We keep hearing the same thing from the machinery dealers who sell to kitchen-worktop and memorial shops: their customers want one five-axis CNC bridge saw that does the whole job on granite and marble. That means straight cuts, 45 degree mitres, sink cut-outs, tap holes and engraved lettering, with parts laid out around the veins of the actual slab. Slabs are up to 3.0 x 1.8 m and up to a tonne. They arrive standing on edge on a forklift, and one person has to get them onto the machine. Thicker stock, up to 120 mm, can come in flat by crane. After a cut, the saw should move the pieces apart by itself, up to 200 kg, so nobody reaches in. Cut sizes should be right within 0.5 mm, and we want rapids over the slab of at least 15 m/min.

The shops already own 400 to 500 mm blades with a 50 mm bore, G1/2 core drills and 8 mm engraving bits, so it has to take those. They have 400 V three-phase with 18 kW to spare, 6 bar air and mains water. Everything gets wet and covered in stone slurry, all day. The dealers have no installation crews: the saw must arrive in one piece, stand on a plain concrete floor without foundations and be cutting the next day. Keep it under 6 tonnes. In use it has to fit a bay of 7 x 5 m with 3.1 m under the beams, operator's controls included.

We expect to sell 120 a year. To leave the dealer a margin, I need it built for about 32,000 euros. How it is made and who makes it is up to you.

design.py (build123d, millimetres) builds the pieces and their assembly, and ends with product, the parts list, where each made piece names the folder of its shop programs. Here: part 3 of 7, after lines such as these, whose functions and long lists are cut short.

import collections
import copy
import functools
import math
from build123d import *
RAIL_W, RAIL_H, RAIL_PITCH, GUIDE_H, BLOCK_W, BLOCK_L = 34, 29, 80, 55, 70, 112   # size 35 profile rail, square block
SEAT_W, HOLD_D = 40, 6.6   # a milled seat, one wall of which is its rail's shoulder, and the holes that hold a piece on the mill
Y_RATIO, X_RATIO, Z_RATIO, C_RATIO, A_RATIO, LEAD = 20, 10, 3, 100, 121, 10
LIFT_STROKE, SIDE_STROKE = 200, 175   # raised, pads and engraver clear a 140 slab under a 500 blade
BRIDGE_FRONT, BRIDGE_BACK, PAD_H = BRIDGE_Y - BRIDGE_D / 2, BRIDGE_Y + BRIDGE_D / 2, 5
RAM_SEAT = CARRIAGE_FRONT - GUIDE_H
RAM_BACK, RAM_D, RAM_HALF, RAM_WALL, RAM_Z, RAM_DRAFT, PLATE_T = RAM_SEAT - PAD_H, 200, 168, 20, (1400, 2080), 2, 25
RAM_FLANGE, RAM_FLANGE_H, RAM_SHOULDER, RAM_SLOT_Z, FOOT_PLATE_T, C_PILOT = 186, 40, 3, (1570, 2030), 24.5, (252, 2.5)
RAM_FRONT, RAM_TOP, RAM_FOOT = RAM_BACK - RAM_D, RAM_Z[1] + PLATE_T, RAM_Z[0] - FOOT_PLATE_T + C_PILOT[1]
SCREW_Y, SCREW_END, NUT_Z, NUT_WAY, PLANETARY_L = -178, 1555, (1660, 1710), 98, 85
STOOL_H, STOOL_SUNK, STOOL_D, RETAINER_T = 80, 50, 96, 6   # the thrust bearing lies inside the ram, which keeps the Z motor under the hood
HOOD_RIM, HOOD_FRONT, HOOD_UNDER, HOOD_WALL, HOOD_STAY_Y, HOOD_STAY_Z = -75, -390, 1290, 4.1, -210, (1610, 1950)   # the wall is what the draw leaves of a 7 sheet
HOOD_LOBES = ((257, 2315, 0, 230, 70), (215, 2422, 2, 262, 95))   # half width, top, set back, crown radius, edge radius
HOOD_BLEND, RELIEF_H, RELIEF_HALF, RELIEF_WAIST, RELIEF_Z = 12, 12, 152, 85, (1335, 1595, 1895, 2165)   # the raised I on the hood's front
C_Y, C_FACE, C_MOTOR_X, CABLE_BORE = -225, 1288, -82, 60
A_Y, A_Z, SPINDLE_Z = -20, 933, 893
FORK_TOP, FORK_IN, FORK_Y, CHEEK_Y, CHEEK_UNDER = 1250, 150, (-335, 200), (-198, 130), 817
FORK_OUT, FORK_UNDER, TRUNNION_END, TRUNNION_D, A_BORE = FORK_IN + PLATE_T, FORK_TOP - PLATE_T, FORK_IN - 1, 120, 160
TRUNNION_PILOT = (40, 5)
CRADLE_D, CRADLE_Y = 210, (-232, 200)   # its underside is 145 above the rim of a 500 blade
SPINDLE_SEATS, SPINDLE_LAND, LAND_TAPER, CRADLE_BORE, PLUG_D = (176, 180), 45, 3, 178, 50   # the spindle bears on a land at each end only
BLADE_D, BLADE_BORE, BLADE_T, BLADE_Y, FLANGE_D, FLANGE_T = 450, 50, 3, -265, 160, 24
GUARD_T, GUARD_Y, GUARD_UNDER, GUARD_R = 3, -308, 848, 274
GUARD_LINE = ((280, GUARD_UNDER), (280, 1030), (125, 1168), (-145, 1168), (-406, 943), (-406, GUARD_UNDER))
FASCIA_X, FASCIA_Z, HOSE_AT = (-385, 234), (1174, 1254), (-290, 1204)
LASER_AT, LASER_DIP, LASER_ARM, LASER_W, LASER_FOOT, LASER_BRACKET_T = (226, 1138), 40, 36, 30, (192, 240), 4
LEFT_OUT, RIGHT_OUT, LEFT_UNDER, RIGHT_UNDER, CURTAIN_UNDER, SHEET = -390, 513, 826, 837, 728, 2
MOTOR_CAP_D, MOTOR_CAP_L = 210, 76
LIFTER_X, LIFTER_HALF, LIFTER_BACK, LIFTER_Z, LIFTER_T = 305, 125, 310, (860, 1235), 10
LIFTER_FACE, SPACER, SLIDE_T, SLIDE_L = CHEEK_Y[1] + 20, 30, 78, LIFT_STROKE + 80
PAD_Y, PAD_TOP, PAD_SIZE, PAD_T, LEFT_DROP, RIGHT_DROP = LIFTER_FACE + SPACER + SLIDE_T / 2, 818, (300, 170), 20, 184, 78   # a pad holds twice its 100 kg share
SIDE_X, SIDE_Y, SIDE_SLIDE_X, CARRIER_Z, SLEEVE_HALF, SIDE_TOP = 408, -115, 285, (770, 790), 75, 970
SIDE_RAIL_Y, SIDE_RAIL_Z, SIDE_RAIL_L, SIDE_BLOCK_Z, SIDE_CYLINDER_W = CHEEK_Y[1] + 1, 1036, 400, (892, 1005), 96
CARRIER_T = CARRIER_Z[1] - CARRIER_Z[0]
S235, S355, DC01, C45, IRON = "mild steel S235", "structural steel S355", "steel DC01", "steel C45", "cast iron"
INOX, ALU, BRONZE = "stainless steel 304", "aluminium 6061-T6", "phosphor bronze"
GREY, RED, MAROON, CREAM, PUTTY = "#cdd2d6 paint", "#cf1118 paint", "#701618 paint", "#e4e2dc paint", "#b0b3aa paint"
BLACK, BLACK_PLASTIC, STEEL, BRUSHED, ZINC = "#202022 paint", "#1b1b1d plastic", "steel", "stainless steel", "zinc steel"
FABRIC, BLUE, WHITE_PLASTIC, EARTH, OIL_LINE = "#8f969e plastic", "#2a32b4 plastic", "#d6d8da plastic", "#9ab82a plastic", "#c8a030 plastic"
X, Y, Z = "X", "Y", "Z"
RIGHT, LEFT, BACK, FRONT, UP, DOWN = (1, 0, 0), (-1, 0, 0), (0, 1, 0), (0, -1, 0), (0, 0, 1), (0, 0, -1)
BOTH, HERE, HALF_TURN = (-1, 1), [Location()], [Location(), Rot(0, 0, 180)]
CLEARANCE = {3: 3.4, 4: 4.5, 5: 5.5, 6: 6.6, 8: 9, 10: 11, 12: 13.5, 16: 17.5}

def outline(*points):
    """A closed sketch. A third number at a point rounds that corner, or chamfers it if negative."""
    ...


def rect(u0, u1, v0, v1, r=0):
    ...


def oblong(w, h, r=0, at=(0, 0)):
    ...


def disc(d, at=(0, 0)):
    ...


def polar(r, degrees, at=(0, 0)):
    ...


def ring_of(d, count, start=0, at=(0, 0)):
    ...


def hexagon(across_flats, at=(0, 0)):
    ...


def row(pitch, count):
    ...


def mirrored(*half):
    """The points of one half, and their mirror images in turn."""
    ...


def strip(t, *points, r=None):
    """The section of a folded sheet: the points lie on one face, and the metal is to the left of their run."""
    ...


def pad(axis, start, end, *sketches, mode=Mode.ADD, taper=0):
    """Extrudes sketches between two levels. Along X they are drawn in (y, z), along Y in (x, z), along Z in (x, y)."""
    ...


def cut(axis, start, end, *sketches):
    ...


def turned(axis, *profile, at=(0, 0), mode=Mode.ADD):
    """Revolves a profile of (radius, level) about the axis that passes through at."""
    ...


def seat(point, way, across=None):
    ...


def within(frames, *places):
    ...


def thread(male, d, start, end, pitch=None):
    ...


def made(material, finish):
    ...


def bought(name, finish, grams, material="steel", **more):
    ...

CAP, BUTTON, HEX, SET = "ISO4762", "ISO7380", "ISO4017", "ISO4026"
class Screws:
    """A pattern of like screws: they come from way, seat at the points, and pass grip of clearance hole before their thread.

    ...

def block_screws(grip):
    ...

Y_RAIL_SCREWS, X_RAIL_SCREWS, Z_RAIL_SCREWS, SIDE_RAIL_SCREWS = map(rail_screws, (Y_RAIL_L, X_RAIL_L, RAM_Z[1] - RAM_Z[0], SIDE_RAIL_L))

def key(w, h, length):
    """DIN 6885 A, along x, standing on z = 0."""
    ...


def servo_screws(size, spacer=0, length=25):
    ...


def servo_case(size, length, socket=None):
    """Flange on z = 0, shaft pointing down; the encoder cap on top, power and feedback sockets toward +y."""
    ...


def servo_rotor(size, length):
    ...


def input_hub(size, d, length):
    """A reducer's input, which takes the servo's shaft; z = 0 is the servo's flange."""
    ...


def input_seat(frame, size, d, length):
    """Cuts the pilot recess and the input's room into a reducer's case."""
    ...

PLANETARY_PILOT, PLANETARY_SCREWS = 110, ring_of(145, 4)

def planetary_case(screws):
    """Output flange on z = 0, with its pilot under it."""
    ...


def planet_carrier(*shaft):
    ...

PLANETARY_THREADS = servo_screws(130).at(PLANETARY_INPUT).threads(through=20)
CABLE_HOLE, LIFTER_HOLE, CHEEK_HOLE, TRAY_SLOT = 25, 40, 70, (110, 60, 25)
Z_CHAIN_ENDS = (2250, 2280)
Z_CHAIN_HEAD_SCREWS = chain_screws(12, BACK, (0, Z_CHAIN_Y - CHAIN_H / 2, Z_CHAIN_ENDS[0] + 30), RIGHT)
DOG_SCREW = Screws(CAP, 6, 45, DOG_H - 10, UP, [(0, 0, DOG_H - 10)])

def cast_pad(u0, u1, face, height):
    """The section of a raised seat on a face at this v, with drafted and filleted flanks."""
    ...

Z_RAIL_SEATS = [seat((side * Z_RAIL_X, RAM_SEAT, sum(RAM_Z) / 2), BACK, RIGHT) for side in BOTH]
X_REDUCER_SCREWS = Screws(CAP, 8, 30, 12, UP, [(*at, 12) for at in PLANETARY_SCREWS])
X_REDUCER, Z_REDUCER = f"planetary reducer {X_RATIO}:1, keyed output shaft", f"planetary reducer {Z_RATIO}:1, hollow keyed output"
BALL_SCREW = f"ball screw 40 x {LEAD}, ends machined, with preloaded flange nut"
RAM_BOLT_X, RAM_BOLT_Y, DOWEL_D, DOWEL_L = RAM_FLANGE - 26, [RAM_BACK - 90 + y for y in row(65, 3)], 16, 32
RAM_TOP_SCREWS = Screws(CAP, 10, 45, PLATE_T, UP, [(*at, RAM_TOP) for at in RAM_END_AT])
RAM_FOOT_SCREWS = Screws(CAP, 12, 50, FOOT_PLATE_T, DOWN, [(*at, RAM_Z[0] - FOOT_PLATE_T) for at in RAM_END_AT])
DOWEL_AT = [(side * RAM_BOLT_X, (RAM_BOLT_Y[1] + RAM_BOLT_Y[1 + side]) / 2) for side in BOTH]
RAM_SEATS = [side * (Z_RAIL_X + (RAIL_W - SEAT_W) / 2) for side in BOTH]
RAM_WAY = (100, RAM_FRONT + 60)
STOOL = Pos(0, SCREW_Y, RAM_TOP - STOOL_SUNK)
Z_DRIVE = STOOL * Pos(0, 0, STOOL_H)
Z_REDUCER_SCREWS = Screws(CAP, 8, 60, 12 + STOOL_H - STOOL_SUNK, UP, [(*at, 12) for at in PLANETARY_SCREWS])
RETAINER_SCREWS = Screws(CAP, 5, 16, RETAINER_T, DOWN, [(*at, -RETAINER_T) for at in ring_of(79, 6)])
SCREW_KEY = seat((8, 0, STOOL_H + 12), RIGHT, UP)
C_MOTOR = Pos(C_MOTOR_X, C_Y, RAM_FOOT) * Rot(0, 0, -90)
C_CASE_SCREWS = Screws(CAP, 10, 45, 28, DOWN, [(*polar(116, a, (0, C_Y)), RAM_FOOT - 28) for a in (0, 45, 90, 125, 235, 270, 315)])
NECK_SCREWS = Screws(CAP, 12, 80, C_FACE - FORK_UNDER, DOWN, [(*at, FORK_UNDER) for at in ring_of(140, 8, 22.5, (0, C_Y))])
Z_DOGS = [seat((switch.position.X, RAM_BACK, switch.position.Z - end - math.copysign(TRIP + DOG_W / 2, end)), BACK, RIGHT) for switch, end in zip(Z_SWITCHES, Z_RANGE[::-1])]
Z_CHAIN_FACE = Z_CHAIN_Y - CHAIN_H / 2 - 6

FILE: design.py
Z_PLATE_SCREWS = Screws(CAP, 8, 20, 6, BACK, [(x, Z_CHAIN_FACE + 6, RAM_TOP - PLATE_T / 2) for x in (-50, 50)])
HOOD_STAY_L = (HOOD_LOBES[0][0] - RAM_HALF - HOOD_WALL) * math.cos(math.radians(RAM_DRAFT)) - (HOOD_RIM - RAM_BACK) * math.sin(math.radians(RAM_DRAFT))
HOOD_STAYS = [Pos(side * RAM_HALF, RAM_BACK, z) * Rot(0, 0, -side * RAM_DRAFT) * seat((0, HOOD_STAY_Y - RAM_BACK, 0), (side, 0, 0)) for side in BOTH for z in HOOD_STAY_Z]
HOOD_SCREW = Screws(BUTTON, 8, 20, HOOD_WALL, UP, [(0, 0, HOOD_STAY_L + HOOD_WALL)])
STAY_STUD = Screws(SET, 8, 30, 14, UP, [(0, 0, 14)])
C_REDUCER = f"hollow cycloidal reducer {C_RATIO}:1, 980 N m, with moment bearings and lip seal"
THRUST_BEARING = "double-row angular-contact thrust bearing ZKLN3062-2RS"


def dowel_holes(way):
    """Reamed blind, up or down from the ram's foot, so that the dowels are captive."""
    r, face = DOWEL_D / 2, RAM_Z[0]
    floor = face + way * (DOWEL_L / 2 + 0.5)
    for at in DOWEL_AT:
        turned(Z, (0, face), (r, face), (r, floor), (r - 0.15, floor), (0.5, floor + way * 4.4), (0, floor + way * 4.4), at=at, mode=Mode.SUBTRACT)


def ram_outside(half):
    return outline(*mirrored((half, RAM_BACK), (half - RAM_D * math.tan(math.radians(RAM_DRAFT)), RAM_FRONT, 28)))


def ram_body(past=0):
    """Swells at each end into a flange for the screws, and runs on so far past its length."""
    (low, high), swell = RAM_Z, 20
    levels = ((low - past, RAM_FLANGE), (low + RAM_FLANGE_H, RAM_FLANGE), (low + RAM_FLANGE_H + swell, RAM_HALF))
    levels += ((high - RAM_FLANGE_H - swell, RAM_HALF), (high - RAM_FLANGE_H, RAM_FLANGE), (high + past, RAM_FLANGE))
    loft([Plane.XY.offset(z) * ram_outside(half) for z, half in levels], ruled=True)


def ram_pads():
    for x in RAM_SEATS:
        pad(Z, *RAM_Z, cast_pad(x - SEAT_W / 2 - 6, x + SEAT_W / 2 + 6, RAM_BACK, PAD_H + RAM_SHOULDER))


@functools.cache
def ram_room():
    """The cored inside, two access windows in front and the slot for the nut bracket behind."""
    with BuildPart() as p:
        inner = RAM_HALF - RAM_WALL - 8
        pad(Z, *RAM_Z, rect(-inner, inner, RAM_FRONT + RAM_WALL, RAM_BACK - RAM_WALL - 5, 12))
        pad(Z, 1950, RAM_Z[1], disc(NUT_WAY, (0, SCREW_Y)))   # passes the ball nut and takes the motor stool
        pad(Y, RAM_FRONT, RAM_FRONT + 30, rect(-88, 88, 1610, 2010, 45), rect(-88, 88, 1440, 1570, 45))
        pad(Y, RAM_BACK - 35, RAM_BACK, rect(-88, 88, *RAM_SLOT_Z, 25))
    return p.part


@made(IRON, CREAM)
def make_ram():
    with BuildPart() as p:
        ram_body()
        ram_pads()
        add(ram_room(), mode=Mode.SUBTRACT)
        cut(Z, *RAM_Z, *[rect(x - SEAT_W / 2, x + SEAT_W / 2, RAM_SEAT, RAM_SEAT + RAM_SHOULDER) for x in RAM_SEATS])
        cut(Y, RAM_FRONT, RAM_BACK, *[disc(HOLD_D, (side * 70, z)) for side in BOTH for z in (RAM_Z[0] + 20, RAM_Z[1] - 15)])
        dowel_holes(1)
        for pattern in (Z_RAIL_SCREWS.at(*Z_RAIL_SEATS), RAM_TOP_SCREWS, RAM_FOOT_SCREWS, DOG_SCREW.at(*Z_DOGS)):
            pattern.tap()
        STAY_STUD.at(*HOOD_STAYS).tap(through=30)
    return p.part


@made(S235, CREAM)
def make_ram_head_plate():
    with BuildPart() as p:
        pad(Z, RAM_Z[1], RAM_TOP, outline(*mirrored((95, Z_CHAIN_FACE), (95, RAM_BACK), (RAM_FLANGE, RAM_BACK, 5), (RAM_FLANGE, RAM_FRONT, 28))))
        cut(Z, RAM_Z[1], RAM_TOP, disc(NUT_WAY, (0, SCREW_Y)), disc(74, RAM_WAY))   # motor stool; cables
        RAM_TOP_SCREWS.clear()
        Z_REDUCER_SCREWS.at(Z_DRIVE).tap(through=PLATE_T)
        Z_PLATE_SCREWS.tap()
    return p.part


def ram_foot_blank(top):
    under = RAM_Z[0] - FOOT_PLATE_T
    pad(Z, under, top, rect(-RAM_FLANGE, RAM_FLANGE, C_Y - 137, C_Y + 137, 25))
    cut(Z, under, top, rect(C_MOTOR_X - 58, 45, C_Y - 58, C_Y + 58, 6))


@made(S235, CREAM)
def make_ram_foot_plate():
    """Two dowels locate it on the ram, and its recess centres the C reducer."""
    with BuildPart() as p:
        under = RAM_Z[0] - FOOT_PLATE_T
        ram_foot_blank(RAM_Z[0])
        dowel_holes(-1)
        cut(Z, under, RAM_FOOT, disc(C_PILOT[0], (0, C_Y)))
        RAM_FOOT_SCREWS.clear()
        C_CASE_SCREWS.tap(through=RAM_Z[0] - RAM_FOOT)
    return p.part


def dowel_body():
    turned(Z, (0, -DOWEL_L / 2), (DOWEL_D / 2, -DOWEL_L / 2, -1), (DOWEL_D / 2, DOWEL_L / 2, -1), (0, DOWEL_L / 2))


@bought(f"hardened dowel pin {DOWEL_D} m6 x {DOWEL_L}", STEEL, 50)
def make_dowel():
    with BuildPart() as p:
        dowel_body()
    return p.part


@bought(f"hardened diamond locating pin {DOWEL_D} x {DOWEL_L}", STEEL, 40)
def make_diamond_pin():
    """Relieved towards the dowel, so that it only clocks the foot plate."""
    with BuildPart() as p:
        dowel_body()
        cut(Z, -DOWEL_L / 2, 0, disc(2 * DOWEL_D) - (disc(DOWEL_D - 0.04) & outline((5.5, 0), (0, 11), (-5.5, 0), (0, -11))))   # two lands, 3 wide
    return p.part


@made(C45, "blackened steel")
def make_motor_stool():
    """Hangs by its flange in the head plate. It seats the thrust bearing from below and the Z reducer on top."""
    with BuildPart() as p:
        neck, pilot = STOOL_D / 2, PLANETARY_PILOT / 2
        turned(Z, (31, 0, -0.8), (neck, 0, -1), (neck, STOOL_SUNK), (84, STOOL_SUNK), (84, STOOL_H, -1), (pilot, STOOL_H, -0.8), (pilot, STOOL_H - 8),
               (34, STOOL_H - 8), (34, 36), (27, 36), (27, 28), (31, 28))
        Z_REDUCER_SCREWS.at(Pos(0, 0, STOOL_H)).clear()
        RETAINER_SCREWS.tap()
    return p.part


@made(S235, "blackened steel")
def make_bearing_retainer():
    with BuildPart() as p:
        pad(Z, -RETAINER_T, 0, disc(STOOL_D - 2) - disc(52))
        RETAINER_SCREWS.clear()
    return p.part


@bought(THRUST_BEARING, STEEL, 200)
def make_thrust_bearing_outer():
    with BuildPart() as p:
        turned(Z, (22.55, 0), (31, 0, -0.6), (31, 28, -0.6), (22.55, 28), (22.55, 20.05), (25.05, 20.05), (25.05, 7.95), (22.55, 7.95))
    return p.part


@bought(THRUST_BEARING, STEEL, 150)
def make_thrust_bearing_inner():
    with BuildPart() as p:
        turned(Z, (15, 0), (22.5, 0), (22.5, 8), (25, 8), (25, 20), (22.5, 20), (22.5, 28), (15, 28))
    return p.part

@bought(BALL_SCREW, STEEL, 5400, threads=[thread(True, 30, (0, 0, 28), (0, 0, 46), 1.5)])
def make_ball_screw():
    with BuildPart() as p:
        end, top = SCREW_END - STOOL.position.Z, STOOL_H + 32
        turned(Z, (0, end), (20, end, -2), (20, 0), (15, 0), (15, 46, -1), (11, 46), (11, top, -1), (0, top))
        cut(SCREW_KEY, 0, 6, oblong(28, 6, 3))
    return p.part


@bought("parallel key DIN 6885 A 6x6x28", STEEL, 7)
def make_screw_key():
    return key(6, 6, 28)


@bought("precision locknut M30x1.5", "blackened steel", 95, threads=[thread(False, 30, (0, 0, 28), (0, 0, 44), 1.5)])
def make_locknut():
    with BuildPart() as p:
        turned(Z, (15, 28), (22, 28, -1), (22, 44, -1), (15, 44))
        cut(Z, 36, 44, *[Rot(0, 0, a) * rect(19.5, 24, -2.5, 2.5) for a in range(0, 360, 90)])
    return p.part


@bought(Z_REDUCER, "aluminium", 4500, "aluminium", threads=PLANETARY_THREADS)
def make_z_reducer_case():
    return planetary_case(X_REDUCER_SCREWS)


@bought(Z_REDUCER, STEEL, 1400)
def make_z_reducer_output():
    with BuildPart() as p:
        planet_carrier((0, -12), (22.5, -12))
        cut(Z, -12, 34, disc(22), rect(0, 14.2, -3, 3))
    return p.part


@bought(Z_REDUCER, STEEL, 400)
def make_z_reducer_input():
    return input_hub(130, 50, 45)


Z_SERVO = "AC servo motor 0.85 kW, 5.4 N m, 1500 rpm, 130 flange, spring-applied brake, absolute encoder"


@bought(Z_SERVO, BLACK, 5500, "aluminium")
def make_z_servo():
    return servo_case(130, 170)


@bought(Z_SERVO, STEEL, 2000)
def make_z_servo_rotor():
    return servo_rotor(130, 170)


HEAD_SERVO = "AC servo motor 0.8 kW, 4 N m, 2000 rpm, 110 flange, spring-applied brake, absolute encoder"
HEAD_SOCKET = 100   # from the flange: the A servo's plug stands free inside its housing


@bought(HEAD_SERVO, BLACK, 4200, "aluminium")
def make_head_servo():
    return servo_case(110, 200, HEAD_SOCKET)


@bought(HEAD_SERVO, STEEL, 1800)
def make_head_servo_rotor():
    return servo_rotor(110, 200)


@bought(C_REDUCER, STEEL, 13000, threads=servo_screws(110).at(C_MOTOR).threads())
def make_c_reducer_case():
    with BuildPart() as p:
        low, rim = C_FACE + 12, C_PILOT[0] / 2 - 0.02
        turned(Z, (0, low), (106, low, -2), (106, RAM_FOOT - 28), (rim, RAM_FOOT - 28), (rim, RAM_FOOT, -0.5), (0, RAM_FOOT), at=(0, C_Y))
        pad(C_MOTOR, -60, 0, oblong(112, 112, 8))
        turned(Z, (0, low), (80.05, low), (80.05, low + 7.95), (92.05, low + 7.95), (92.05, low + 22.05), (63, low + 22.05), (63, RAM_FOOT - 12), (CABLE_BORE / 2, RAM_FOOT - 12),
               (CABLE_BORE / 2, RAM_FOOT), (0, RAM_FOOT), at=(0, C_Y), mode=Mode.SUBTRACT)
        input_seat(C_MOTOR, 110, 38, 45)
        servo_screws(110).at(C_MOTOR).tap()
        C_CASE_SCREWS.clear()
    return p.part


@bought(C_REDUCER, STEEL, 6500, threads=NECK_SCREWS.threads())
def make_c_reducer_output():
    with BuildPart() as p:
        low, bore = C_FACE + 12, CABLE_BORE / 2
        turned(Z, (bore, C_FACE), (94.98, C_FACE, -1), (94.98, low - 0.1), (80, low - 0.1), (80, low + 8), (92, low + 8), (92, low + 22), (62, low + 22), (62, RAM_FOOT - 13), (bore, RAM_FOOT - 13), at=(0, C_Y))
        NECK_SCREWS.tap()
    return p.part


@bought(C_REDUCER, STEEL, 230)
def make_c_reducer_input():
    return input_hub(110, 38, 45)


@made(S235, BLACK)
def make_chain_plate():
    with BuildPart() as p:
        pad(Y, Z_CHAIN_FACE, Z_CHAIN_FACE + 6, rect(-78, 78, RAM_Z[1], Z_CHAIN_ENDS[0] + 80, 8))
        Z_PLATE_SCREWS.clear()
        Z_CHAIN_HEAD_SCREWS.tap(through=6)
    return p.part


@made(S235, ZINC)
def make_hood_stay():
    with BuildPart() as p:
        pad(Z, 0, HOOD_STAY_L, disc(24))
        HOOD_SCREW.tap()
        HOOD_SCREW.at(Pos(0, 0, HOOD_STAY_L) * Rot(180, 0, 0)).tap()
    return p.part


def hood_lobe(half, top, set_back, crown, edge, inset):
    """A drafted box that runs on past the hood's rim and lower edge; its top sweeps down into the front."""
    past, under = 20, HOOD_UNDER - 60
    grow = past * math.tan(math.radians(RAM_DRAFT)) - inset
    with BuildPart() as p:
        pad(Y, HOOD_RIM + past, HOOD_FRONT + set_back + inset, rect(-half - grow, half + grow, under, top + grow), taper=RAM_DRAFT)
        fillet(p.faces().sort_by(Axis.Y)[0].edges().sort_by(Axis.Z)[-1], crown - inset)
        flanks = p.faces().sort_by(Axis.X)
        fillet([e for f in (flanks[0], flanks[-1]) for e in f.edges() if e.center().Y < HOOD_RIM and e.center().Z > HOOD_UNDER], edge - inset)
    return p.part


def hood_relief(inset):
    """The raised I, with flanks at 45 degrees that start inside the hood."""
    sunk, corner, armpit = 25, 38, 27
    grow = sunk - inset * math.sqrt(2)
    half, waist, (under, hip, chest, top) = RELIEF_HALF + grow, RELIEF_WAIST + grow, RELIEF_Z
    right = [(half, under - grow, corner + grow), (half, hip + grow, corner + grow), (waist, hip + grow, armpit - grow),
             (waist, chest - grow, armpit - grow), (half, chest - grow, corner + grow), (half, top + grow, corner + grow)]
    with BuildPart() as p:
        pad(Y, HOOD_FRONT + sunk, HOOD_FRONT - RELIEF_H + inset, outline(*right, *[(-x, z, r) for x, z, r in reversed(right)]), taper=45)
        fillet(p.faces().sort_by(Axis.Y)[0].edges(), HOOD_BLEND + 2 - inset)
    return p.part


@functools.cache
def hood_form(inset):
    """The hood as a solid, so far inside its outer face: shoulders, crown and relief, blended into each other."""
    lobes, relief = [hood_lobe(*lobe, inset) for lobe in HOOD_LOBES], hood_relief(inset)
    with BuildPart() as p:
        add(lobes)
        fillet([e for e in new_edges(*lobes, combined=p.part) if e.center().Z > RELIEF_Z[2] and e.center().Y < HOOD_RIM], HOOD_BLEND + inset)
        shell = p.part
        add(relief)
        fillet(new_edges(shell, relief, combined=p.part), HOOD_BLEND + inset)
    return p.part


@made("ABS", "#cf1118 paint")
def make_hood():
    with BuildPart() as p:
        add(hood_form(0))
        add(hood_form(HOOD_WALL), mode=Mode.SUBTRACT)
        pad(X, -300, 300, rect(HOOD_FRONT - 50, HOOD_RIM, HOOD_UNDER, 2500), mode=Mode.INTERSECT)
        for stay in HOOD_STAYS:
            cut(stay, HOOD_STAY_L - 2, HOOD_STAY_L + 8, disc(CLEARANCE[8]))
    return p.part


# ================================================================ fork
A_AT, SPINDLE_AT = (A_Y, A_Z), (0, SPINDLE_Z)
CHEEKS = [Pos(side * (FORK_IN + PLATE_T / 2), 0) for side in BOTH]
A_RING = ring_of(178, 8, 22.5, A_AT)
A_CASE_SCREWS = Screws(CAP, 8, 40, 24, LEFT, [(-FORK_OUT - 24, *at) for at in A_RING])
BEARING_CAP_SCREWS = Screws(CAP, 8, 30, 14, RIGHT, [(FORK_OUT + 14, *at) for at in A_RING[::2]])
TRUNNIONS = within([Pos(0, A_Y, A_Z)], *HALF_TURN)
TRUNNION_RING = ring_of(74, 6)
A_OUTPUT_SCREWS = Screws(CAP, 10, 80, 65, RIGHT, [(TRUNNION_END + 65, *at) for at in TRUNNION_RING])
AXLE_SCREWS = Screws(CAP, 10, 50, 35, RIGHT, [(TRUNNION_END + 35, *at) for at in TRUNNION_RING])
A_CASE_END, ADAPTER_T = FORK_OUT + 47, 24
A_MOTOR = seat((-A_CASE_END - ADAPTER_T, *A_AT), LEFT, FRONT)
A_MOTOR_SCREWS = servo_screws(110, ADAPTER_T, 50)
FASCIA_SCREWS = Screws(BUTTON, 6, 16, 4.5, FRONT, [(x, FORK_Y[0] - 4.5, FORK_TOP - PLATE_T / 2) for x in (-140, 140)])
HOUSING_SCREWS = [Screws(BUTTON, 6, 16, SHEET, FRONT, [(side * (FORK_IN + PLATE_T / 2), CHEEK_Y[0] - SHEET, z) for z in (960, 1140)]) for side in BOTH]
LIFTER_BOLTS = Screws(CAP, 10, 40, 20, BACK, [(0, LIFTER_FACE, z) for z in (876, 1030, 1190)])
ISLAND_SCREWS = Screws(CAP, 6, 60, 50, RIGHT, [(FORK_OUT + 50, y, 1105) for y in (-60, 80)])
CHEEK_WAY, FASCIA_BUSH = (-135, 1150), seat((FASCIA_X[1], *HOSE_AT), RIGHT)
CURTAIN_SCREWS = Screws(BUTTON, 5, 12, 3 + SHEET, DOWN, [(x, 45, LEFT_UNDER - 3) for x in (-350, -220)], nut=True)
A_REDUCER = f"cycloidal reducer {A_RATIO}:1, 412 N m, with moment bearings and lip seal"
A_BEARING = "sealed ball bearing 6021-2RS, 105 x 160 x 26"


@made(S235, "#55524e paint")
def make_neck():
    with BuildPart() as p:
        turned(Z, (CABLE_BORE / 2, FORK_TOP - 6, -1), (44.98, FORK_TOP - 6, -1), (44.98, FORK_TOP), (108, FORK_TOP, -1), (108, C_FACE - 6, -1), (100, C_FACE - 6), (100, C_FACE + 5),
               (95, C_FACE + 5, -0.8), (95, C_FACE), (CABLE_BORE / 2, C_FACE, -1), at=(0, C_Y))
        NECK_SCREWS.clear()
    return p.part


@made(S235, RED)
def make_swivel_plate():
    with BuildPart() as p:
        front, back = FORK_Y
        pad(Z, FORK_UNDER, FORK_TOP, outline(*mirrored((FORK_OUT, front, 10), (FORK_OUT, CHEEK_Y[1]), (140, CHEEK_Y[1]), (140, back, 20), (95, back, 20), (95, A_Y - 50, 40))))
        cut(Z, FORK_UNDER, FORK_TOP, disc(90, (0, C_Y)))
        NECK_SCREWS.clear()
        FASCIA_SCREWS.tap()
    return p.part


@made(S235, RED)
def make_fork_cheek():
    with BuildPart() as p:
        (front, back), half = CHEEK_Y, PLATE_T / 2
        pad(X, -half, half, outline((front, FORK_UNDER), (front, 900), (-115, CHEEK_UNDER), (back, CHEEK_UNDER), (back, FORK_UNDER)))
        cut(X, -half, half, disc(A_BORE, A_AT), disc(CHEEK_HOLE, CHEEK_WAY), *[disc(8, at) for at in A_RING])
        HOUSING_SCREWS[1].at(CHEEKS[1].inverse()).tap()
        LIFTER_BOLTS.tap()
        ISLAND_SCREWS.at(CHEEKS[1].inverse()).tap(through=PLATE_T)
    return p.part


@made(S235, RED)
def make_fork_rib():
    with BuildPart() as p:
        pad(Y, -92, -77, outline(*mirrored((FORK_IN, FORK_UNDER), (FORK_IN, 1120), (FORK_IN - 20, 1120), (100, 1190, 30))))
    return p.part


@made(DC01, RED)
def make_fascia():
    with BuildPart() as p:
        (left, right), front, back = FASCIA_X, FORK_Y[0] - 3, CHEEK_Y[0] - SHEET - 1
        pad(Z, *FASCIA_Z, strip(3, (left, back), (left, front), (right, front), (right, back)))
        cut(FASCIA_BUSH, -3, 0, disc(CABLE_HOLE))
        FASCIA_SCREWS.clear()
    return p.part


@made("aluminium 5052-H32", "#3d302b paint")
def make_name_plate():
    with BuildPart() as p:
        pad(Y, FORK_Y[0] - 4.5, FORK_Y[0] - 3, rect(FASCIA_X[0] + 32, FASCIA_X[1] - 43, *FASCIA_Z, 2))
        FASCIA_SCREWS.clear()
    return p.part


@bought(A_REDUCER, STEEL, 5500, threads=A_MOTOR_SCREWS.at(A_MOTOR).threads())
def make_a_reducer_case():
    with BuildPart() as p:
        face, flange = -FORK_OUT, -FORK_OUT - 24
        turned(X, (52.55, -FORK_IN - 2), (A_BORE / 2 - 0.02, -FORK_IN - 2, -1), (A_BORE / 2 - 0.02, face), (97, face), (97, flange), (80, flange), (80, -A_CASE_END), (52.55, -A_CASE_END),
               (52.55, face - 10.05), (58.05, face - 10.05), (58.05, face + 10.05), (52.55, face + 10.05), at=A_AT)
        A_CASE_SCREWS.clear()
        A_MOTOR_SCREWS.at(A_MOTOR).tap()
    return p.part


@bought(A_REDUCER, STEEL, 3600)
def make_a_reducer_output():
    with BuildPart() as p:
        end = TRUNNION_END + 65
        turned(X, (0, TRUNNION_END - 4), (19.98, TRUNNION_END - 4, -0.8), (19.98, TRUNNION_END), (52.5, TRUNNION_END), (52.5, FORK_OUT - 10), (58, FORK_OUT - 10), (58, FORK_OUT + 10), (52.5, FORK_OUT + 10),
               (52.5, end), (18.05, end), (18.05, FORK_OUT + 7.2), (22.05, FORK_OUT + 7.2), (22.05, FORK_OUT - 5), (0, FORK_OUT - 5))
        A_OUTPUT_SCREWS.clear()
    return p.part


@bought(A_REDUCER, STEEL, 400)
def make_a_reducer_input():
    with BuildPart() as p:
        length = A_CASE_END + ADAPTER_T - FORK_OUT + 4.9
        add(input_hub(110, 36, length))
        pad(Z, -length, 12 - length, disc(44))   # its bearing
    return p.part


@made(ALU, "aluminium")
def make_motor_adapter():
    with BuildPart() as p:
        turned(Z, (47.5, 0, -0.8), (80, 0, -1), (80, -ADAPTER_T, -1), (52.53, -ADAPTER_T), (52.53, -ADAPTER_T - 4, -0.8), (47.5, -ADAPTER_T - 4))
        A_MOTOR_SCREWS.clear()
    return p.part


@bought(A_BEARING, STEEL, 900)
def make_a_bearing_outer():
    with BuildPart() as p:
        x = FORK_IN + 4
        turned(X, (66.05, x), (A_BORE / 2, x, -1), (A_BORE / 2, x + 26, -1), (66.05, x + 26), (66.05, x + 19.05), (71.05, x + 19.05), (71.05, x + 6.95), (66.05, x + 6.95))
    return p.part


@bought(A_BEARING, STEEL, 750)
def make_a_bearing_inner():
    with BuildPart() as p:
        x = FORK_IN + 4
        turned(X, (52.5, x), (66, x), (66, x + 7), (71, x + 7), (71, x + 19), (66, x + 19), (66, x + 26), (52.5, x + 26))
    return p.part


@made(C45, "blackened steel")
def make_stub_axle():
    with BuildPart() as p:
        x, shoulder = TRUNNION_END, FORK_IN + 30
        turned(X, (0, x - 4), (19.98, x - 4, -0.8), (19.98, x), (52.51, x, -1), (52.51, shoulder), (60, shoulder), (60, x + 35, -1), (0, x + 35))
        AXLE_SCREWS.clear()
    return p.part


@made(ALU, "aluminium")
def make_bearing_cap():
    with BuildPart() as p:
        x = FORK_OUT
        turned(X, (A_BORE / 2, x, -0.5), (98, x, -1), (98, x + 14, -1), (80, x + 14), (80, x + 26, -2), (0, x + 26), (0, x + 22), (73, x + 22), (73, x + 5), (A_BORE / 2, x + 5), at=A_AT)
        BEARING_CAP_SCREWS.clear()
    return p.part


LEFT_LINE = ((-FORK_OUT - 1, FORK_TOP), (LEFT_OUT, FORK_TOP), (LEFT_OUT, LEFT_UNDER), (-FORK_OUT - 1, LEFT_UNDER))


@made(DC01, RED)
def make_drive_housing():
    with BuildPart() as p:
        pad(Y, CHEEK_Y[0], CHEEK_Y[1] - 1, strip(SHEET, *LEFT_LINE))
        cut(X, LEFT_OUT, LEFT_OUT + SHEET, disc(170, A_AT))
        CURTAIN_SCREWS.clear()
    return p.part


@made(DC01, RED)
def make_drive_housing_front():
    with BuildPart() as p:
        pad(Y, CHEEK_Y[0] - SHEET, CHEEK_Y[0], outline((-FORK_IN, FORK_UNDER - 1), (-FORK_OUT - 1, FORK_UNDER - 1), LEFT_LINE[0], (*LEFT_LINE[1], 2 * SHEET), (*LEFT_LINE[2], 2 * SHEET), (-FORK_IN, LEFT_UNDER)))
        HOUSING_SCREWS[0].clear()
    return p.part


@made(DC01, RED)
def make_motor_cap():
    with BuildPart() as p:
        r, t = MOTOR_CAP_D / 2, 1.5
        turned(Z, (0, 0), (r - 3, 0, 18), (r, MOTOR_CAP_L), (r - t, MOTOR_CAP_L), (r - 3 - t, t, 18 - t), (0, t))
    return p.part


@made("rubber", "#77797a plastic")
def make_slit_curtain():
    with BuildPart() as p:
        top = LEFT_UNDER - 3
        pad(Y, 60, 63, rect(-385, -185, CURTAIN_UNDER, top - 4))
        cut(Y, 60, 63, *[rect(x - 286.5, x - 283.5, CURTAIN_UNDER, top - 30) for x in row(22, 8)])
        CURTAIN_CLAMP_SCREWS.clear()
    return p.part


CURTAIN_CLAMP_SCREWS = Screws(BUTTON, 5, 16, 6, BACK, [(x, 63, LEFT_UNDER - 22) for x in (-365, -285, -205)], nut=True)


@made(INOX, BRUSHED)
def make_curtain_angle():
    with BuildPart() as p:
        pad(X, -385, -185, strip(3, (60, LEFT_UNDER - 32), (60, LEFT_UNDER), (30, LEFT_UNDER)))
        CURTAIN_SCREWS.clear()
        CURTAIN_CLAMP_SCREWS.clear()
    return p.part


RIGHT_LINE = ((FORK_IN, CHEEK_Y[0] - SHEET), (RIGHT_OUT, CHEEK_Y[0] - SHEET), (RIGHT_OUT, LIFTER_FACE), (LIFTER_X + LIFTER_HALF + 2, LIFTER_FACE))


@made(DC01, RED)
def make_side_spindle_housing():
    with BuildPart() as p:
        pad(Z, RIGHT_UNDER, FORK_TOP, strip(SHEET, *RIGHT_LINE))
        cut(Y, CHEEK_Y[0] - SHEET, CHEEK_Y[0], rect(FORK_IN, FORK_OUT + 1, FORK_UNDER - 1, FORK_TOP))
        HOUSING_SCREWS[1].clear()
    return p.part


@made(DC01, RED)
def make_side_spindle_lid():
    with BuildPart() as p:
        front, x = CHEEK_Y[0] - SHEET, FORK_OUT + 1
        pad(Z, FORK_TOP, FORK_TOP + SHEET, outline((x, front), (*RIGHT_LINE[1], 2 * SHEET), (*RIGHT_LINE[2], 2 * SHEET), (x, LIFTER_FACE)))
    return p.part


@bought("valve island 24 V: three 5/2 and three 3/2 air valves, three water valves, a flow switch and a sensor hub", "#3c4650 plastic", 1900, "aluminium")
def make_valve_island():
    with BuildPart() as p:
        pad(X, FORK_OUT, FORK_OUT + 50, rect(-75, 95, 1090, 1180, 4))
        pad(Z, 1180, 1215, *[oblong(36, 15, 3, (FORK_OUT + 25, 10 + y)) for y in row(18, 9)])   # solenoids
        ISLAND_SCREWS.clear()
    return p.part


# ================================================================ vacuum lifters and side spindle
LIFTERS, LIFTER_WAY = [Pos(side * LIFTER_X, 0) for side in BOTH], (-95, 1150)
LIFTER_BUSHES = [seat((side * (LIFTER_X + LIFTER_WAY[0]), CHEEK_Y[1], LIFTER_WAY[1]), FRONT) for side in BOTH]
LIFTER_PLATES = [Pos(-LIFTER_X, CHEEK_Y[1] + LIFTER_FACE) * Rot(0, 0, 180), Pos(LIFTER_X, 0)]
PAD_DROPS = [Pos(0, 0, -LEFT_DROP), Pos(0, 0, -RIGHT_DROP)]
LIFT_SLIDE = Pos(0, PAD_Y, PAD_TOP)                                              # z = 0 under the raised tool plate
SIDE_SLIDE = Pos(SIDE_SLIDE_X, CHEEK_Y[1] - SLIDE_T / 2, CARRIER_Z[1] + SIDE_STROKE) * Rot(0, 0, 180)   # z = 0 at the end of the raised rod
SLIDE_BODY = LIFTER_Z[0] + 1 - PAD_TOP
SLIDE_SPACERS, SPACER_SCREWS = [Pos(0, 0, SLIDE_BODY + z) for z in (28, 240)], Screws(CAP, 8, 120, SLIDE_T + SPACER, BACK, [(x, SLIDE_T / 2, 0) for x in (-79, 79)])
SLIDE_SCREWS = SPACER_SCREWS.at(*SLIDE_SPACERS)
SIDE_CYLINDER_Z = (10, SIDE_STROKE + 90)
SIDE_CYLINDER_SCREWS = Screws(CAP, 8, 90, SLIDE_T, BACK, [(x, SLIDE_T / 2, z) for x in (-39, 39) for z in (35, 185)])
SIDE_RAIL_SEAT = seat((SIDE_X, SIDE_RAIL_Y, SIDE_RAIL_Z), FRONT, RIGHT)
SIDE_BLOCKS = [seat((SIDE_X, SIDE_RAIL_Y, z), FRONT, RIGHT) for z in SIDE_BLOCK_Z]
SIDE_BLOCK_SCREWS = block_screws(PLATE_T).at(*SIDE_BLOCKS)
UPRIGHT_Y = SIDE_RAIL_Y - GUIDE_H - PLATE_T / 2
UPRIGHT_SCREWS = Screws(CAP, 10, 40, CARRIER_T, DOWN, [(SIDE_X + x, UPRIGHT_Y, CARRIER_Z[0]) for x in row(27, 3)])
SEAL_T = 1   # a bonded seal under each head that lies in the vacuum
PAD_SCREWS = Screws(BUTTON, 8, 35, PAD_T + SEAL_T, DOWN, [(x, y, -PAD_T - SEAL_T) for x in (-28, 28) for y in (-20, 20)])
CARRIER_SCREW = Screws(CAP, 10, 35, CARRIER_T, DOWN, [(0, 0, -CARRIER_T)])
VACUUM_PORT, FITTING_H = (0, 45), 22
BOOT_SIZE, BOOT_FRAME, LIFTER_FLOOR = (220, 150), 5, LIFTER_Z[0] - LIFTER_T
BOOT_FLANKS, BOOT_FLANK = 18, 15   # 270 of fabric for the 222 between the frames at full stroke
BOOT_TOP_SCREWS = Screws(CAP, 4, 12, BOOT_FRAME, DOWN, [(x, PAD_Y + 15, LIFTER_FLOOR - BOOT_FRAME) for x in (-115, 115)])
BOOT_FOOT_SCREWS = Screws(BUTTON, 5, 30, PAD_T + SEAL_T, DOWN, [(x, 0, -PAD_T - SEAL_T) for x in (-92, 92)])
LIFTER_LINE = mirrored((LIFTER_HALF, LIFTER_FACE + 1), (LIFTER_HALF, LIFTER_BACK - 35), (LIFTER_HALF - 35, LIFTER_BACK))
LIFTER_SCREWS = [Screws(CAP, 5, 12, 1.5, (side, 0, 0), [(side * LIFTER_HALF, y, z) for y, z in ((175, LIFTER_Z[0] - 5), (255, LIFTER_Z[0] - 5), (215, LIFTER_Z[1] + 5))]) for side in BOTH]
EJECTOR_Z = 1190
EJECTOR_SCREWS = Screws(CAP, 5, 50, 40, BACK, [(x, LIFTER_FACE + 40, EJECTOR_Z) for x in (-45, 45)])
SIDE_AT = (SIDE_X, SIDE_Y)
SIDE_SPINDLE_SCREWS = Screws(CAP, 6, 25, 12, UP, [(*at, CARRIER_Z[1] + 12) for at in ring_of(120, 4, 0, SIDE_AT)])
SLEEVE_SCREWS = [Screws(BUTTON, 5, 10, 1.5, (side, 0, 0), [(SIDE_X + side * (SLEEVE_HALF + 1.5), SIDE_Y + y, sum(CARRIER_Z) / 2) for y in (-35, 25)]) for side in BOTH]
NOZZLES = [Pos(*SIDE_AT, CARRIER_Z[0]) * Rot(0, 0, a) * Pos(80, 0) for a in (45, 135)]
AIR_SLIDE = f"guided air cylinder 63 x {LIFT_STROKE}, with rod lock and reed switches"
SIDE_CYLINDER = f"compact air cylinder 63 x {SIDE_STROKE}, with rod lock and reed switches"
SIDE_SPINDLE = "water-cooled engraving spindle motor 3.2 kW, 18000 rpm, ER20 nose, flange mount"


@bought(AIR_SLIDE, "aluminium", 7700, "aluminium")
def make_air_slide_body():
    with BuildPart() as p:
        top = SLIDE_BODY + SLIDE_L
        pad(Z, SLIDE_BODY, top, oblong(180, SLIDE_T, -3))
        cut(Z, SLIDE_BODY, top, *[disc(25.1, (x, 0)) for x in (-55, 55)])
        turned(Z, (0, SLIDE_BODY), (10.05, SLIDE_BODY), (10.05, SLIDE_BODY + 30), (31.5, SLIDE_BODY + 30), (31.5, top - 30), (0, top - 30), mode=Mode.SUBTRACT)
        SLIDE_SCREWS.clear()
    return p.part


@bought(AIR_SLIDE, "chrome", 4300, threads=PAD_SCREWS.threads(through=16))
def make_air_slide_rods():
    with BuildPart() as p:
        piston = SLIDE_BODY + 30 + LIFT_STROKE
        pad(Z, 0, 16, oblong(150, 70, 6))
        pad(Z, 0, SLIDE_BODY + SLIDE_L, *[disc(25, (x, 0)) for x in (-55, 55)])
        turned(Z, (0, 0), (10, 0), (10, piston), (31.45, piston), (31.45, piston + 20), (0, piston + 20))
        PAD_SCREWS.tap(through=16)
    return p.part


@made(ALU, "aluminium")
def make_slide_spacer():
    """Sets a lifter back, so that its pad rises past the head's housings."""
    with BuildPart() as p:
        pad(X, -90, 90, oblong(SPACER, SPACER, at=(-(SLIDE_T + SPACER) / 2, 0)))
        SPACER_SCREWS.clear()
    return p.part


@bought(SIDE_CYLINDER, "aluminium", 3400, "aluminium")
def make_side_cylinder():
    with BuildPart() as p:
        low, top = SIDE_CYLINDER_Z
        pad(Z, low, top, oblong(SIDE_CYLINDER_W, SLIDE_T, -3))
        turned(Z, (0, low), (10.05, low), (10.05, low + 30), (31.5, low + 30), (31.5, top - 30), (0, top - 30), mode=Mode.SUBTRACT)
        SIDE_CYLINDER_SCREWS.clear()
    return p.part


@bought(SIDE_CYLINDER, "chrome", 750, threads=CARRIER_SCREW.threads())
def make_side_cylinder_rod():
    with BuildPart() as p:
        piston = SIDE_CYLINDER_Z[0] + 30 + SIDE_STROKE
        turned(Z, (0, 0), (10, 0), (10, piston), (31.45, piston), (31.45, piston + 20), (0, piston + 20))
        CARRIER_SCREW.tap()
    return p.part


@made(S235, ZINC)
def make_slide_upright():
    """Rides on the two blocks of the side rail and carries the engraver; the cylinder only pushes."""
    with BuildPart() as p:
        pad(Z, CARRIER_Z[1], SIDE_BLOCK_Z[1] + 45, oblong(80, PLATE_T, at=(SIDE_X, UPRIGHT_Y)))
        SIDE_BLOCK_SCREWS.clear()
        UPRIGHT_SCREWS.tap()
    return p.part


@made(S235, GREY)
def make_lifter_plate():
    with BuildPart() as p:
        pad(Y, CHEEK_Y[1], LIFTER_FACE, rect(FORK_IN - LIFTER_X, LIFTER_HALF, *LIFTER_Z))
        cut(Y, CHEEK_Y[1], LIFTER_FACE, disc(LIFTER_HOLE, LIFTER_WAY))   # air lines
        cut(Y, CHEEK_Y[1], SIDE_RAIL_Y, rect(SIDE_X - RAIL_W / 2 - LIFTER_X, LIFTER_HALF, *LIFTER_Z))   # seat and shoulder of the side rail
        LIFTER_BOLTS.at(LIFTERS[1].inverse() * CHEEKS[1]).clear()
        for pattern in (SLIDE_SCREWS.at(LIFT_SLIDE), SIDE_CYLINDER_SCREWS.at(LIFTERS[1].inverse() * SIDE_SLIDE), SIDE_RAIL_SCREWS.at(LIFTERS[1].inverse() * SIDE_RAIL_SEAT), EJECTOR_SCREWS):
            pattern.tap(through=20)
    return p.part


def lifter_plan(front):
    (x, _), *corners, _ = [(u - math.copysign(1.5, u), v - 1.5 * (v == LIFTER_BACK) - 0.7 * (v < LIFTER_BACK)) for u, v in LIFTER_LINE]
    return outline((x, front), *[(u - math.copysign(0.7, u) * (v > LIFTER_BACK - 5), v, 3) for u, v in corners], (-x, front))


@made(S235, GREY)
def make_lifter_floor():
    with BuildPart() as p:
        pad(Z, LIFTER_FLOOR, LIFTER_Z[0], lifter_plan(CHEEK_Y[1] + 3))
        cut(Z, LIFTER_FLOOR, LIFTER_Z[0], oblong(186, 116, 6, (0, PAD_Y)))
        BOOT_TOP_SCREWS.tap(through=LIFTER_T)
        for pattern in LIFTER_SCREWS:
            pattern.tap()
    return p.part


@made(S235, GREY)
def make_lifter_roof():
    with BuildPart() as p:
        pad(Z, LIFTER_Z[1], LIFTER_Z[1] + LIFTER_T, lifter_plan(CHEEK_Y[1] + 3))
        for pattern in LIFTER_SCREWS:
            pattern.tap()
    return p.part


@made(INOX, BRUSHED)
def make_lifter_housing():
    with BuildPart() as p:
        pad(Z, LIFTER_FLOOR - 2, LIFTER_Z[1] + LIFTER_T + 2, strip(1.5, *LIFTER_LINE))
        for pattern in LIFTER_SCREWS:
            pattern.clear()
    return p.part


@bought("vacuum ejector with valve, check valve, water trap and vacuum switch, 24 V", WHITE_PLASTIC, 450, "PA6")
def make_vacuum_ejector():
    with BuildPart() as p:
        pad(Y, LIFTER_FACE, LIFTER_FACE + 40, oblong(110, 80, 5, (0, EJECTOR_Z)))
        pad(Y, LIFTER_FACE + 40, LIFTER_FACE + 62, oblong(30, 34, 3, (-18, EJECTOR_Z)), disc(30, (18, EJECTOR_Z)))
        EJECTOR_SCREWS.clear()
    return p.part


def seal_ring():
    w, d = PAD_SIZE
    return oblong(w - 8, d - 8, 31) - oblong(w - 38, d - 38, 16)


@made(ALU, "aluminium")
def make_vacuum_pad():
    with BuildPart() as p:
        pad(Z, -PAD_T, 0, oblong(*PAD_SIZE, 35))
        cut(Z, -PAD_T, 4 - PAD_T, seal_ring())
        cut(Z, -PAD_T, 0, disc(10, VACUUM_PORT))   # vacuum port
        PAD_SCREWS.clear()
        BOOT_FOOT_SCREWS.clear()
    return p.part


@made("rubber EPDM", BLACK_PLASTIC)
def make_pad_seal():
    with BuildPart() as p:
        pad(Z, -PAD_T - 8, 4 - PAD_T, seal_ring())
    return p.part


def bonded_seal(bore, outside):
    with BuildPart() as p:
        pad(Z, -SEAL_T, 0, disc(outside) - disc(bore))
    return p.part


@bought("bonded seal M8, 8.7 x 14 x 1, stainless with NBR lip", BRUSHED, 1, "stainless steel")
def make_pad_screw_seal():
    return bonded_seal(8.7, 14)


@bought("bonded seal M5, 5.7 x 10 x 1, stainless with NBR lip", BRUSHED, 0.5, "stainless steel")
def make_boot_screw_seal():
    return bonded_seal(5.7, 10)


@bought("push-in fitting for 8 mm hose, M10, with sealing ring", "nickel", 14, "brass", threads=[thread(True, 10, (0, 0, 0), (0, 0, -9))])
def make_hose_fitting():
    with BuildPart() as p:
        turned(Z, (3, -9), (5, -9, -0.6), (5, 0), (6.5, 0), (6.5, FITTING_H, -0.8), (3, FITTING_H))
    return p.part


def boot(length):
    """Its lower frame stands on z = 0."""
    (w, d), rise = BOOT_SIZE, (length - 2 * BOOT_FRAME) / BOOT_FLANKS
    folds = [(BOOT_FRAME + rise * k, math.sqrt(BOOT_FLANK ** 2 - rise ** 2) * (k % 2)) for k in range(BOOT_FLANKS + 1)]
    with BuildPart() as p:
        for wall, mode in ((0, Mode.ADD), (2, Mode.SUBTRACT)):
            loft([Plane.XY.offset(z) * oblong(w - 2 * (wall + inset), d - 2 * (wall + inset), wall - 12) for z, inset in folds], ruled=True, mode=mode)
        pad(Z, 0, BOOT_FRAME, oblong(w, d, -12) - oblong(170, d - 26))
        pad(Z, length - BOOT_FRAME, length, oblong(w + 24, d, -22) - oblong(170, d - 26))
        BOOT_FOOT_SCREWS.tap(through=BOOT_FRAME)
        BOOT_TOP_SCREWS.at(Pos(0, -PAD_Y, length - LIFTER_FLOOR)).clear()
    return p.part


BOOT = "concertina boot 220 x 150, 30 closed and 250 open, coated fabric with steel end frames"


@bought(BOOT, BLACK_PLASTIC, 250, "fabric", threads=BOOT_FOOT_SCREWS.threads(through=BOOT_FRAME))
def make_pleated_bellows_left_boot():
    return boot(LIFTER_FLOOR - PAD_TOP + LEFT_DROP)


@bought(BOOT, BLACK_PLASTIC, 250, "fabric", threads=BOOT_FOOT_SCREWS.threads(through=BOOT_FRAME))
def make_pleated_bellows_right_boot():
    return boot(LIFTER_FLOOR - PAD_TOP + RIGHT_DROP)


@made(ALU, "aluminium")
def make_spindle_carrier():
    with BuildPart() as p:
        left, right, back, heel = SIDE_X - SLEEVE_HALF, SIDE_X + SLEEVE_HALF, CHEEK_Y[1] - 18, UPRIGHT_Y + PLATE_T / 2 + 4
        pad(Z, *CARRIER_Z, outline((left, SIDE_Y - 72, -24), (right, SIDE_Y - 72, -24), (right, SIDE_Y + 75, 6), (SIDE_X + 45, heel, 6), (SIDE_SLIDE_X + 60, heel, 6),
                                   (SIDE_SLIDE_X + 25, back, 6), (SIDE_SLIDE_X - 25, back, 6), (SIDE_SLIDE_X - 25, 55, 6), (left, SIDE_Y + 85, 10)))
        cut(Z, *CARRIER_Z, disc(101, SIDE_AT), *[disc(10, tuple(n.position)[:2]) for n in NOZZLES])
        CARRIER_SCREW.at(SIDE_SLIDE * Pos(0, 0, -SIDE_STROKE)).clear()
        UPRIGHT_SCREWS.clear()
        SIDE_SPINDLE_SCREWS.tap(through=CARRIER_T)
        for pattern in SLEEVE_SCREWS:
            pattern.tap()
    return p.part


@made(INOX, BRUSHED)
def make_spindle_sleeve():
    with BuildPart() as p:
        half = SLEEVE_HALF + 1.5
        pad(Z, 764, 900, Pos(*SIDE_AT) * strip(1.5, *mirrored((-half, 70), (-half, -50), (24 - half, -74))))
        for pattern in SLEEVE_SCREWS:
            pattern.clear()
    return p.part


@bought(SIDE_SPINDLE, BRUSHED, 10500, "stainless steel")
def make_side_spindle():
    with BuildPart() as p:
        flange = CARRIER_Z[1]
        turned(Z, (15.05, 690), (36, 690), (44, 712), (50, 712), (50, flange), (68, flange), (68, flange + 12), (50, flange + 12), (50, SIDE_TOP, -4), (14, SIDE_TOP), (14, SIDE_TOP + 30), (0, SIDE_TOP + 30),
               (0, SIDE_TOP - 25), (27.5, SIDE_TOP - 25), (27.5, 800), (15.05, 800), at=SIDE_AT)
        SIDE_SPINDLE_SCREWS.clear()
    return p.part


COLLET_THREAD = (25, (*SIDE_AT, 676), (*SIDE_AT, 664), 1.5)


@bought(SIDE_SPINDLE, "blackened steel", 3500, threads=[thread(True, *COLLET_THREAD)])
def make_side_spindle_rotor():
    with BuildPart() as p:
        turned(Z, (8, 664), (12.5, 664, -1), (12.5, 678), (15, 678), (15, 800.1), (27, 800.1), (27, SIDE_TOP - 25.1), (0, SIDE_TOP - 25.1), (0, 692), (8, 692), at=SIDE_AT)
    return p.part


@bought("ER20 clamping collet 8 mm with its nut M25x1.5", "blackened steel", 95, threads=[thread(False, *COLLET_THREAD)])
def make_collet():
    with BuildPart() as p:
        turned(Z, (4, 652), (13, 652), (18, 658), (18, 676, -1), (12.5, 676), (12.5, 663), (8, 663), (8, 688), (4, 688), at=SIDE_AT)
        cut(Z, 652, 660, *[Pos(*SIDE_AT) * Rot(0, 0, a) * rect(3, 9, -0.3, 0.3) for a in range(0, 360, 60)])
    return p.part


@bought("diamond engraving bit 8 x 75", STEEL, 28)
def make_engraving_bit():
    with BuildPart() as p:
        turned(Z, (0, 615), (0.8, 615), (4, 630), (4, 690), (0, 690), at=SIDE_AT)
    return p.part


def jointed_hose(d, stub, way_in, *points, fan=0):
    """Ball-and-socket links along the points, with a threaded stub at the first and a nozzle at the last: a round one, or a flat one as wide as fan."""
    path = Edge.make_spline([Vector(q) for q in points], tangents=[-Vector(way_in), (Vector(points[-1]) - Vector(points[-2])).normalized()])
    count = round(path.length / (0.8 * d))
    joints = [path.position_at(k / count) for k in range(count + 1)]
    with BuildPart() as p:
        add(seat(points[0], way_in) * Solid.make_cylinder(stub / 2, 14, Plane.XY.offset(-4)))
        for a, b in zip(joints, joints[1:]):
            last, span = b is joints[-1], (b - a).length
            link = ((0, 1), (0.32 * d, 1), (0.5 * d, 0.3 * span), (0.3 * d, span + 3), (0, span + 3)) if not last else ((0, 1), (0.5 * d, 1), (0.5 * d, 8), (0.17 * d, 1.6 * span), (0, 1.6 * span))
            add(seat(a, b - a) * Solid.revolve(Plane.XZ * outline(*link), 360, Axis.Z))
        if fan:
            mouth = seat(a, b - a, (b - a).cross(Vector(BACK))) * Rot(90, 0, 0)
            pad(mouth, -0.2 * d, 0.2 * d, outline(*mirrored((0.35 * d, 7), (fan / 2, 1.7 * span, 2))))
    return p.part


@bought("jointed coolant hose 1/4 in with round nozzle, M10", BLUE, 25, "acetal", threads=[thread(True, 10, (0, 0, 0), (0, 0, 10))])
def make_side_nozzle():
    return jointed_hose(16, 10, UP, (0, 0, 0), (4, 0, -35), (14, 0, -80), (-5, 0, -115), (-35, 0, -130))

# ================================================================ cradle, saw spindle and guard
TAIL = CRADLE_Y[1]
CRADLE_RING = 195
TAIL_SCREWS = Screws(CAP, 6, 25, 13, BACK, [(x, TAIL + 13, z) for x, z in ring_of(CRADLE_RING, 12, 15, SPINDLE_AT)])
GUARD_BACK = CRADLE_Y[0] - GUARD_T
GUARD_SCREWS = Screws(BUTTON, 6, 16, GUARD_T, FRONT, [(x, GUARD_BACK, z) for x, z in (polar(CRADLE_RING / 2, a, SPINDLE_AT) for a in range(0, 181, 45))])
KNOB_AT = [polar(260, a, SPINDLE_AT) for a in (0, 59, 121, 180)]
COVER_WALL, COVER_RIM = 2, GUARD_Y - 0.1   # the cover is clamped on four bosses, with its rim just clear of the guard
COVER_FACE = COVER_RIM - 12
VALVE_SCREWS = Screws(CAP, 5, 16, 5 + GUARD_T, RIGHT, [(GUARD_LINE[0][0] + 5, y, 880) for y in (-285, -255)], nut=True)
VALVE_OUTLET, REAR_OUTLET, REAR_INLET = (262, -280, 826), (262, -238, 826), (305, -238, 866)   # the rim of a 500 blade runs between the two nozzles
TAIL_FLAP_SCREWS = Screws(BUTTON, 5, 16, 3 + GUARD_T, FRONT, [(x, GUARD_Y - 3, GUARD_UNDER + 12) for x in (-392, -368)], nut=True)
LASER = Pos(LASER_AT[0], BLADE_Y - BLADE_T / 2, LASER_AT[1]) * Rot(0, LASER_DIP, 0)   # at its pivot, in the blade's plane; it shines along x
LASER_SCREW = Screws(BUTTON, 8, 20, LASER_BRACKET_T, FRONT, [(0, -LASER_W / 2 - LASER_BRACKET_T, 0)])
ARBOR_END, UNION_Y = BLADE_Y - BLADE_T - FLANGE_T - 32, TAIL + 55
UNION = Pos(0, UNION_Y, SPINDLE_Z)
UNION_SCREWS = Screws(CAP, 5, 16, 6, BACK, [(x, 6, z) for x, z in ring_of(55, 3, 90)])
SHAFT_TAIL = UNION_Y - 3
JACKET_PORTS = [seat((x, TAIL + 32, z), BACK) for x, z in (polar(63, a, SPINDLE_AT) for a in (67.5, 112.5))]   # flow and return
SPINDLE_PLUG, PLUG_H = Pos(0, A_Y, SPINDLE_Z + 82), 82   # over the A axis, where tilting draws the least cable
MAIN_SPINDLE = "water-jacketed saw spindle motor 11 kW, 70 N m, 6000 rpm, inverter-fed, with thermistor, through water and G1/2 nose"
WATER_UNION = "flanged rotary water union G1/2, 6000 rpm, with brass elbows and lever valve"


def cradle_barrel(stock=0):
    """With so much stock left on its two lands."""
    (front, back), (nose, tail), lead_in = CRADLE_Y, (d / 2 - stock for d in SPINDLE_SEATS), -1 - stock
    turned(Y, (nose, front, lead_in), (CRADLE_D / 2, front, -1), (CRADLE_D / 2, back, -1), (tail, back, lead_in), (tail, back - SPINDLE_LAND), (CRADLE_BORE / 2, back - SPINDLE_LAND - LAND_TAPER),
           (CRADLE_BORE / 2, front + SPINDLE_LAND + LAND_TAPER), (nose, front + SPINDLE_LAND - LAND_TAPER * stock), at=SPINDLE_AT)


@made(S355, BLACK)
def make_cradle_tube():
    """Its two lands are finished after the trunnions are welded on."""
    with BuildPart() as p:
        cradle_barrel()
        cut(SPINDLE_PLUG, 0, PLUG_H, disc(PLUG_D))
        TAIL_SCREWS.tap()
        GUARD_SCREWS.tap()
    return p.part


def trunnion_stub(stock=0):
    """With so much stock left on its face and across its pilot bore."""
    end, recess, floor = TRUNNION_END + stock, (TRUNNION_PILOT[0] - stock) / 2, TRUNNION_END - TRUNNION_PILOT[1]
    turned(X, (0, 25), (TRUNNION_D / 2, 25), (TRUNNION_D / 2, end, -1 - stock), (recess, end, -0.5 - 1.5 * stock), (recess, floor), (0, floor))


@made(S355, BLACK)
def make_trunnion():
    """Faced, bored and drilled after welding, in line with its fellow."""
    with BuildPart() as p:
        trunnion_stub()
        cut(Y, -TRUNNION_D, TRUNNION_D, disc(CRADLE_D, (0, SPINDLE_Z - A_Z)))
        AXLE_SCREWS.tap()
    return p.part


def port_thread(place, d, depth, pitch=None):
    return thread(False, d, place.position, (place * Pos(0, 0, -depth)).position, pitch)


@bought(MAIN_SPINDLE, BRUSHED, 52000, threads=[*UNION_SCREWS.at(UNION).threads(), *[port_thread(port, 10, 12) for port in JACKET_PORTS], port_thread(SPINDLE_PLUG, 40, 15, 1.5)])
def make_saw_spindle():
    with BuildPart() as p:
        front, (nose, tail), waist = CRADLE_Y[0] + 2, (d / 2 - 0.02 for d in SPINDLE_SEATS), SPINDLE_SEATS[0] / 2 - 1
        turned(Y, (35.05, front), (nose, front, -2), (nose, front + SPINDLE_LAND - 4), (waist, front + SPINDLE_LAND - 3), (waist, TAIL - SPINDLE_LAND + 2), (tail, TAIL - SPINDLE_LAND + 5), (tail, TAIL),
               (CRADLE_D / 2, TAIL), (CRADLE_D / 2, TAIL + 20, -1), (80, TAIL + 20), (80, TAIL + 26), (76, TAIL + 26), (76, TAIL + 32), (50, TAIL + 32),
               (50, TAIL + 42), (34, TAIL + 42), (34, UNION_Y, -1), (15.05, UNION_Y), (15.05, TAIL - 10), (35.05, TAIL - 10), (35.05, TAIL - 70), (55.5, TAIL - 70),
               (55.5, front + 100), (35.05, front + 100), at=SPINDLE_AT)
        for d, count, face, head in ((126, 8, TAIL + 32, 9), (82, 6, TAIL + 42, 6)):   # heads of the rings' own screws
            cut(Y, face - 1.5, face, *[disc(head, at) for at in ring_of(d, count, 0, SPINDLE_AT)])
        for port in JACKET_PORTS:
            cut(port, -12, 0, disc(10))
        cut(SPINDLE_PLUG, 0, 10, disc(PLUG_D + 1))   # the power socket is sunk, so that the spindle slides into its cradle
        cut(SPINDLE_PLUG, -15, 0, disc(40))
        TAIL_SCREWS.clear(sunk=7, d=11)
        UNION_SCREWS.at(UNION).tap()
    return p.part


@bought("power plug M40x1.5, 400 V 40 A, IP67, keyed, with O-ring sleeve and cable clamp", "nickel", 330, "brass", threads=[thread(True, 40, (0, 0, 0), (0, 0, -12), 1.5)])
def make_spindle_plug():
    with BuildPart() as p:
        sleeve = PLUG_D / 2 - 0.05
        turned(Z, (0, -12), (20, -12, -1), (20, 0), (sleeve, 0, -1), (sleeve, 30, -1), (22, 30), (22, 56), (17, 56), (17, PLUG_H, 5), (0, PLUG_H))
        pad(Z, 56, 68, hexagon(36))
    return p.part
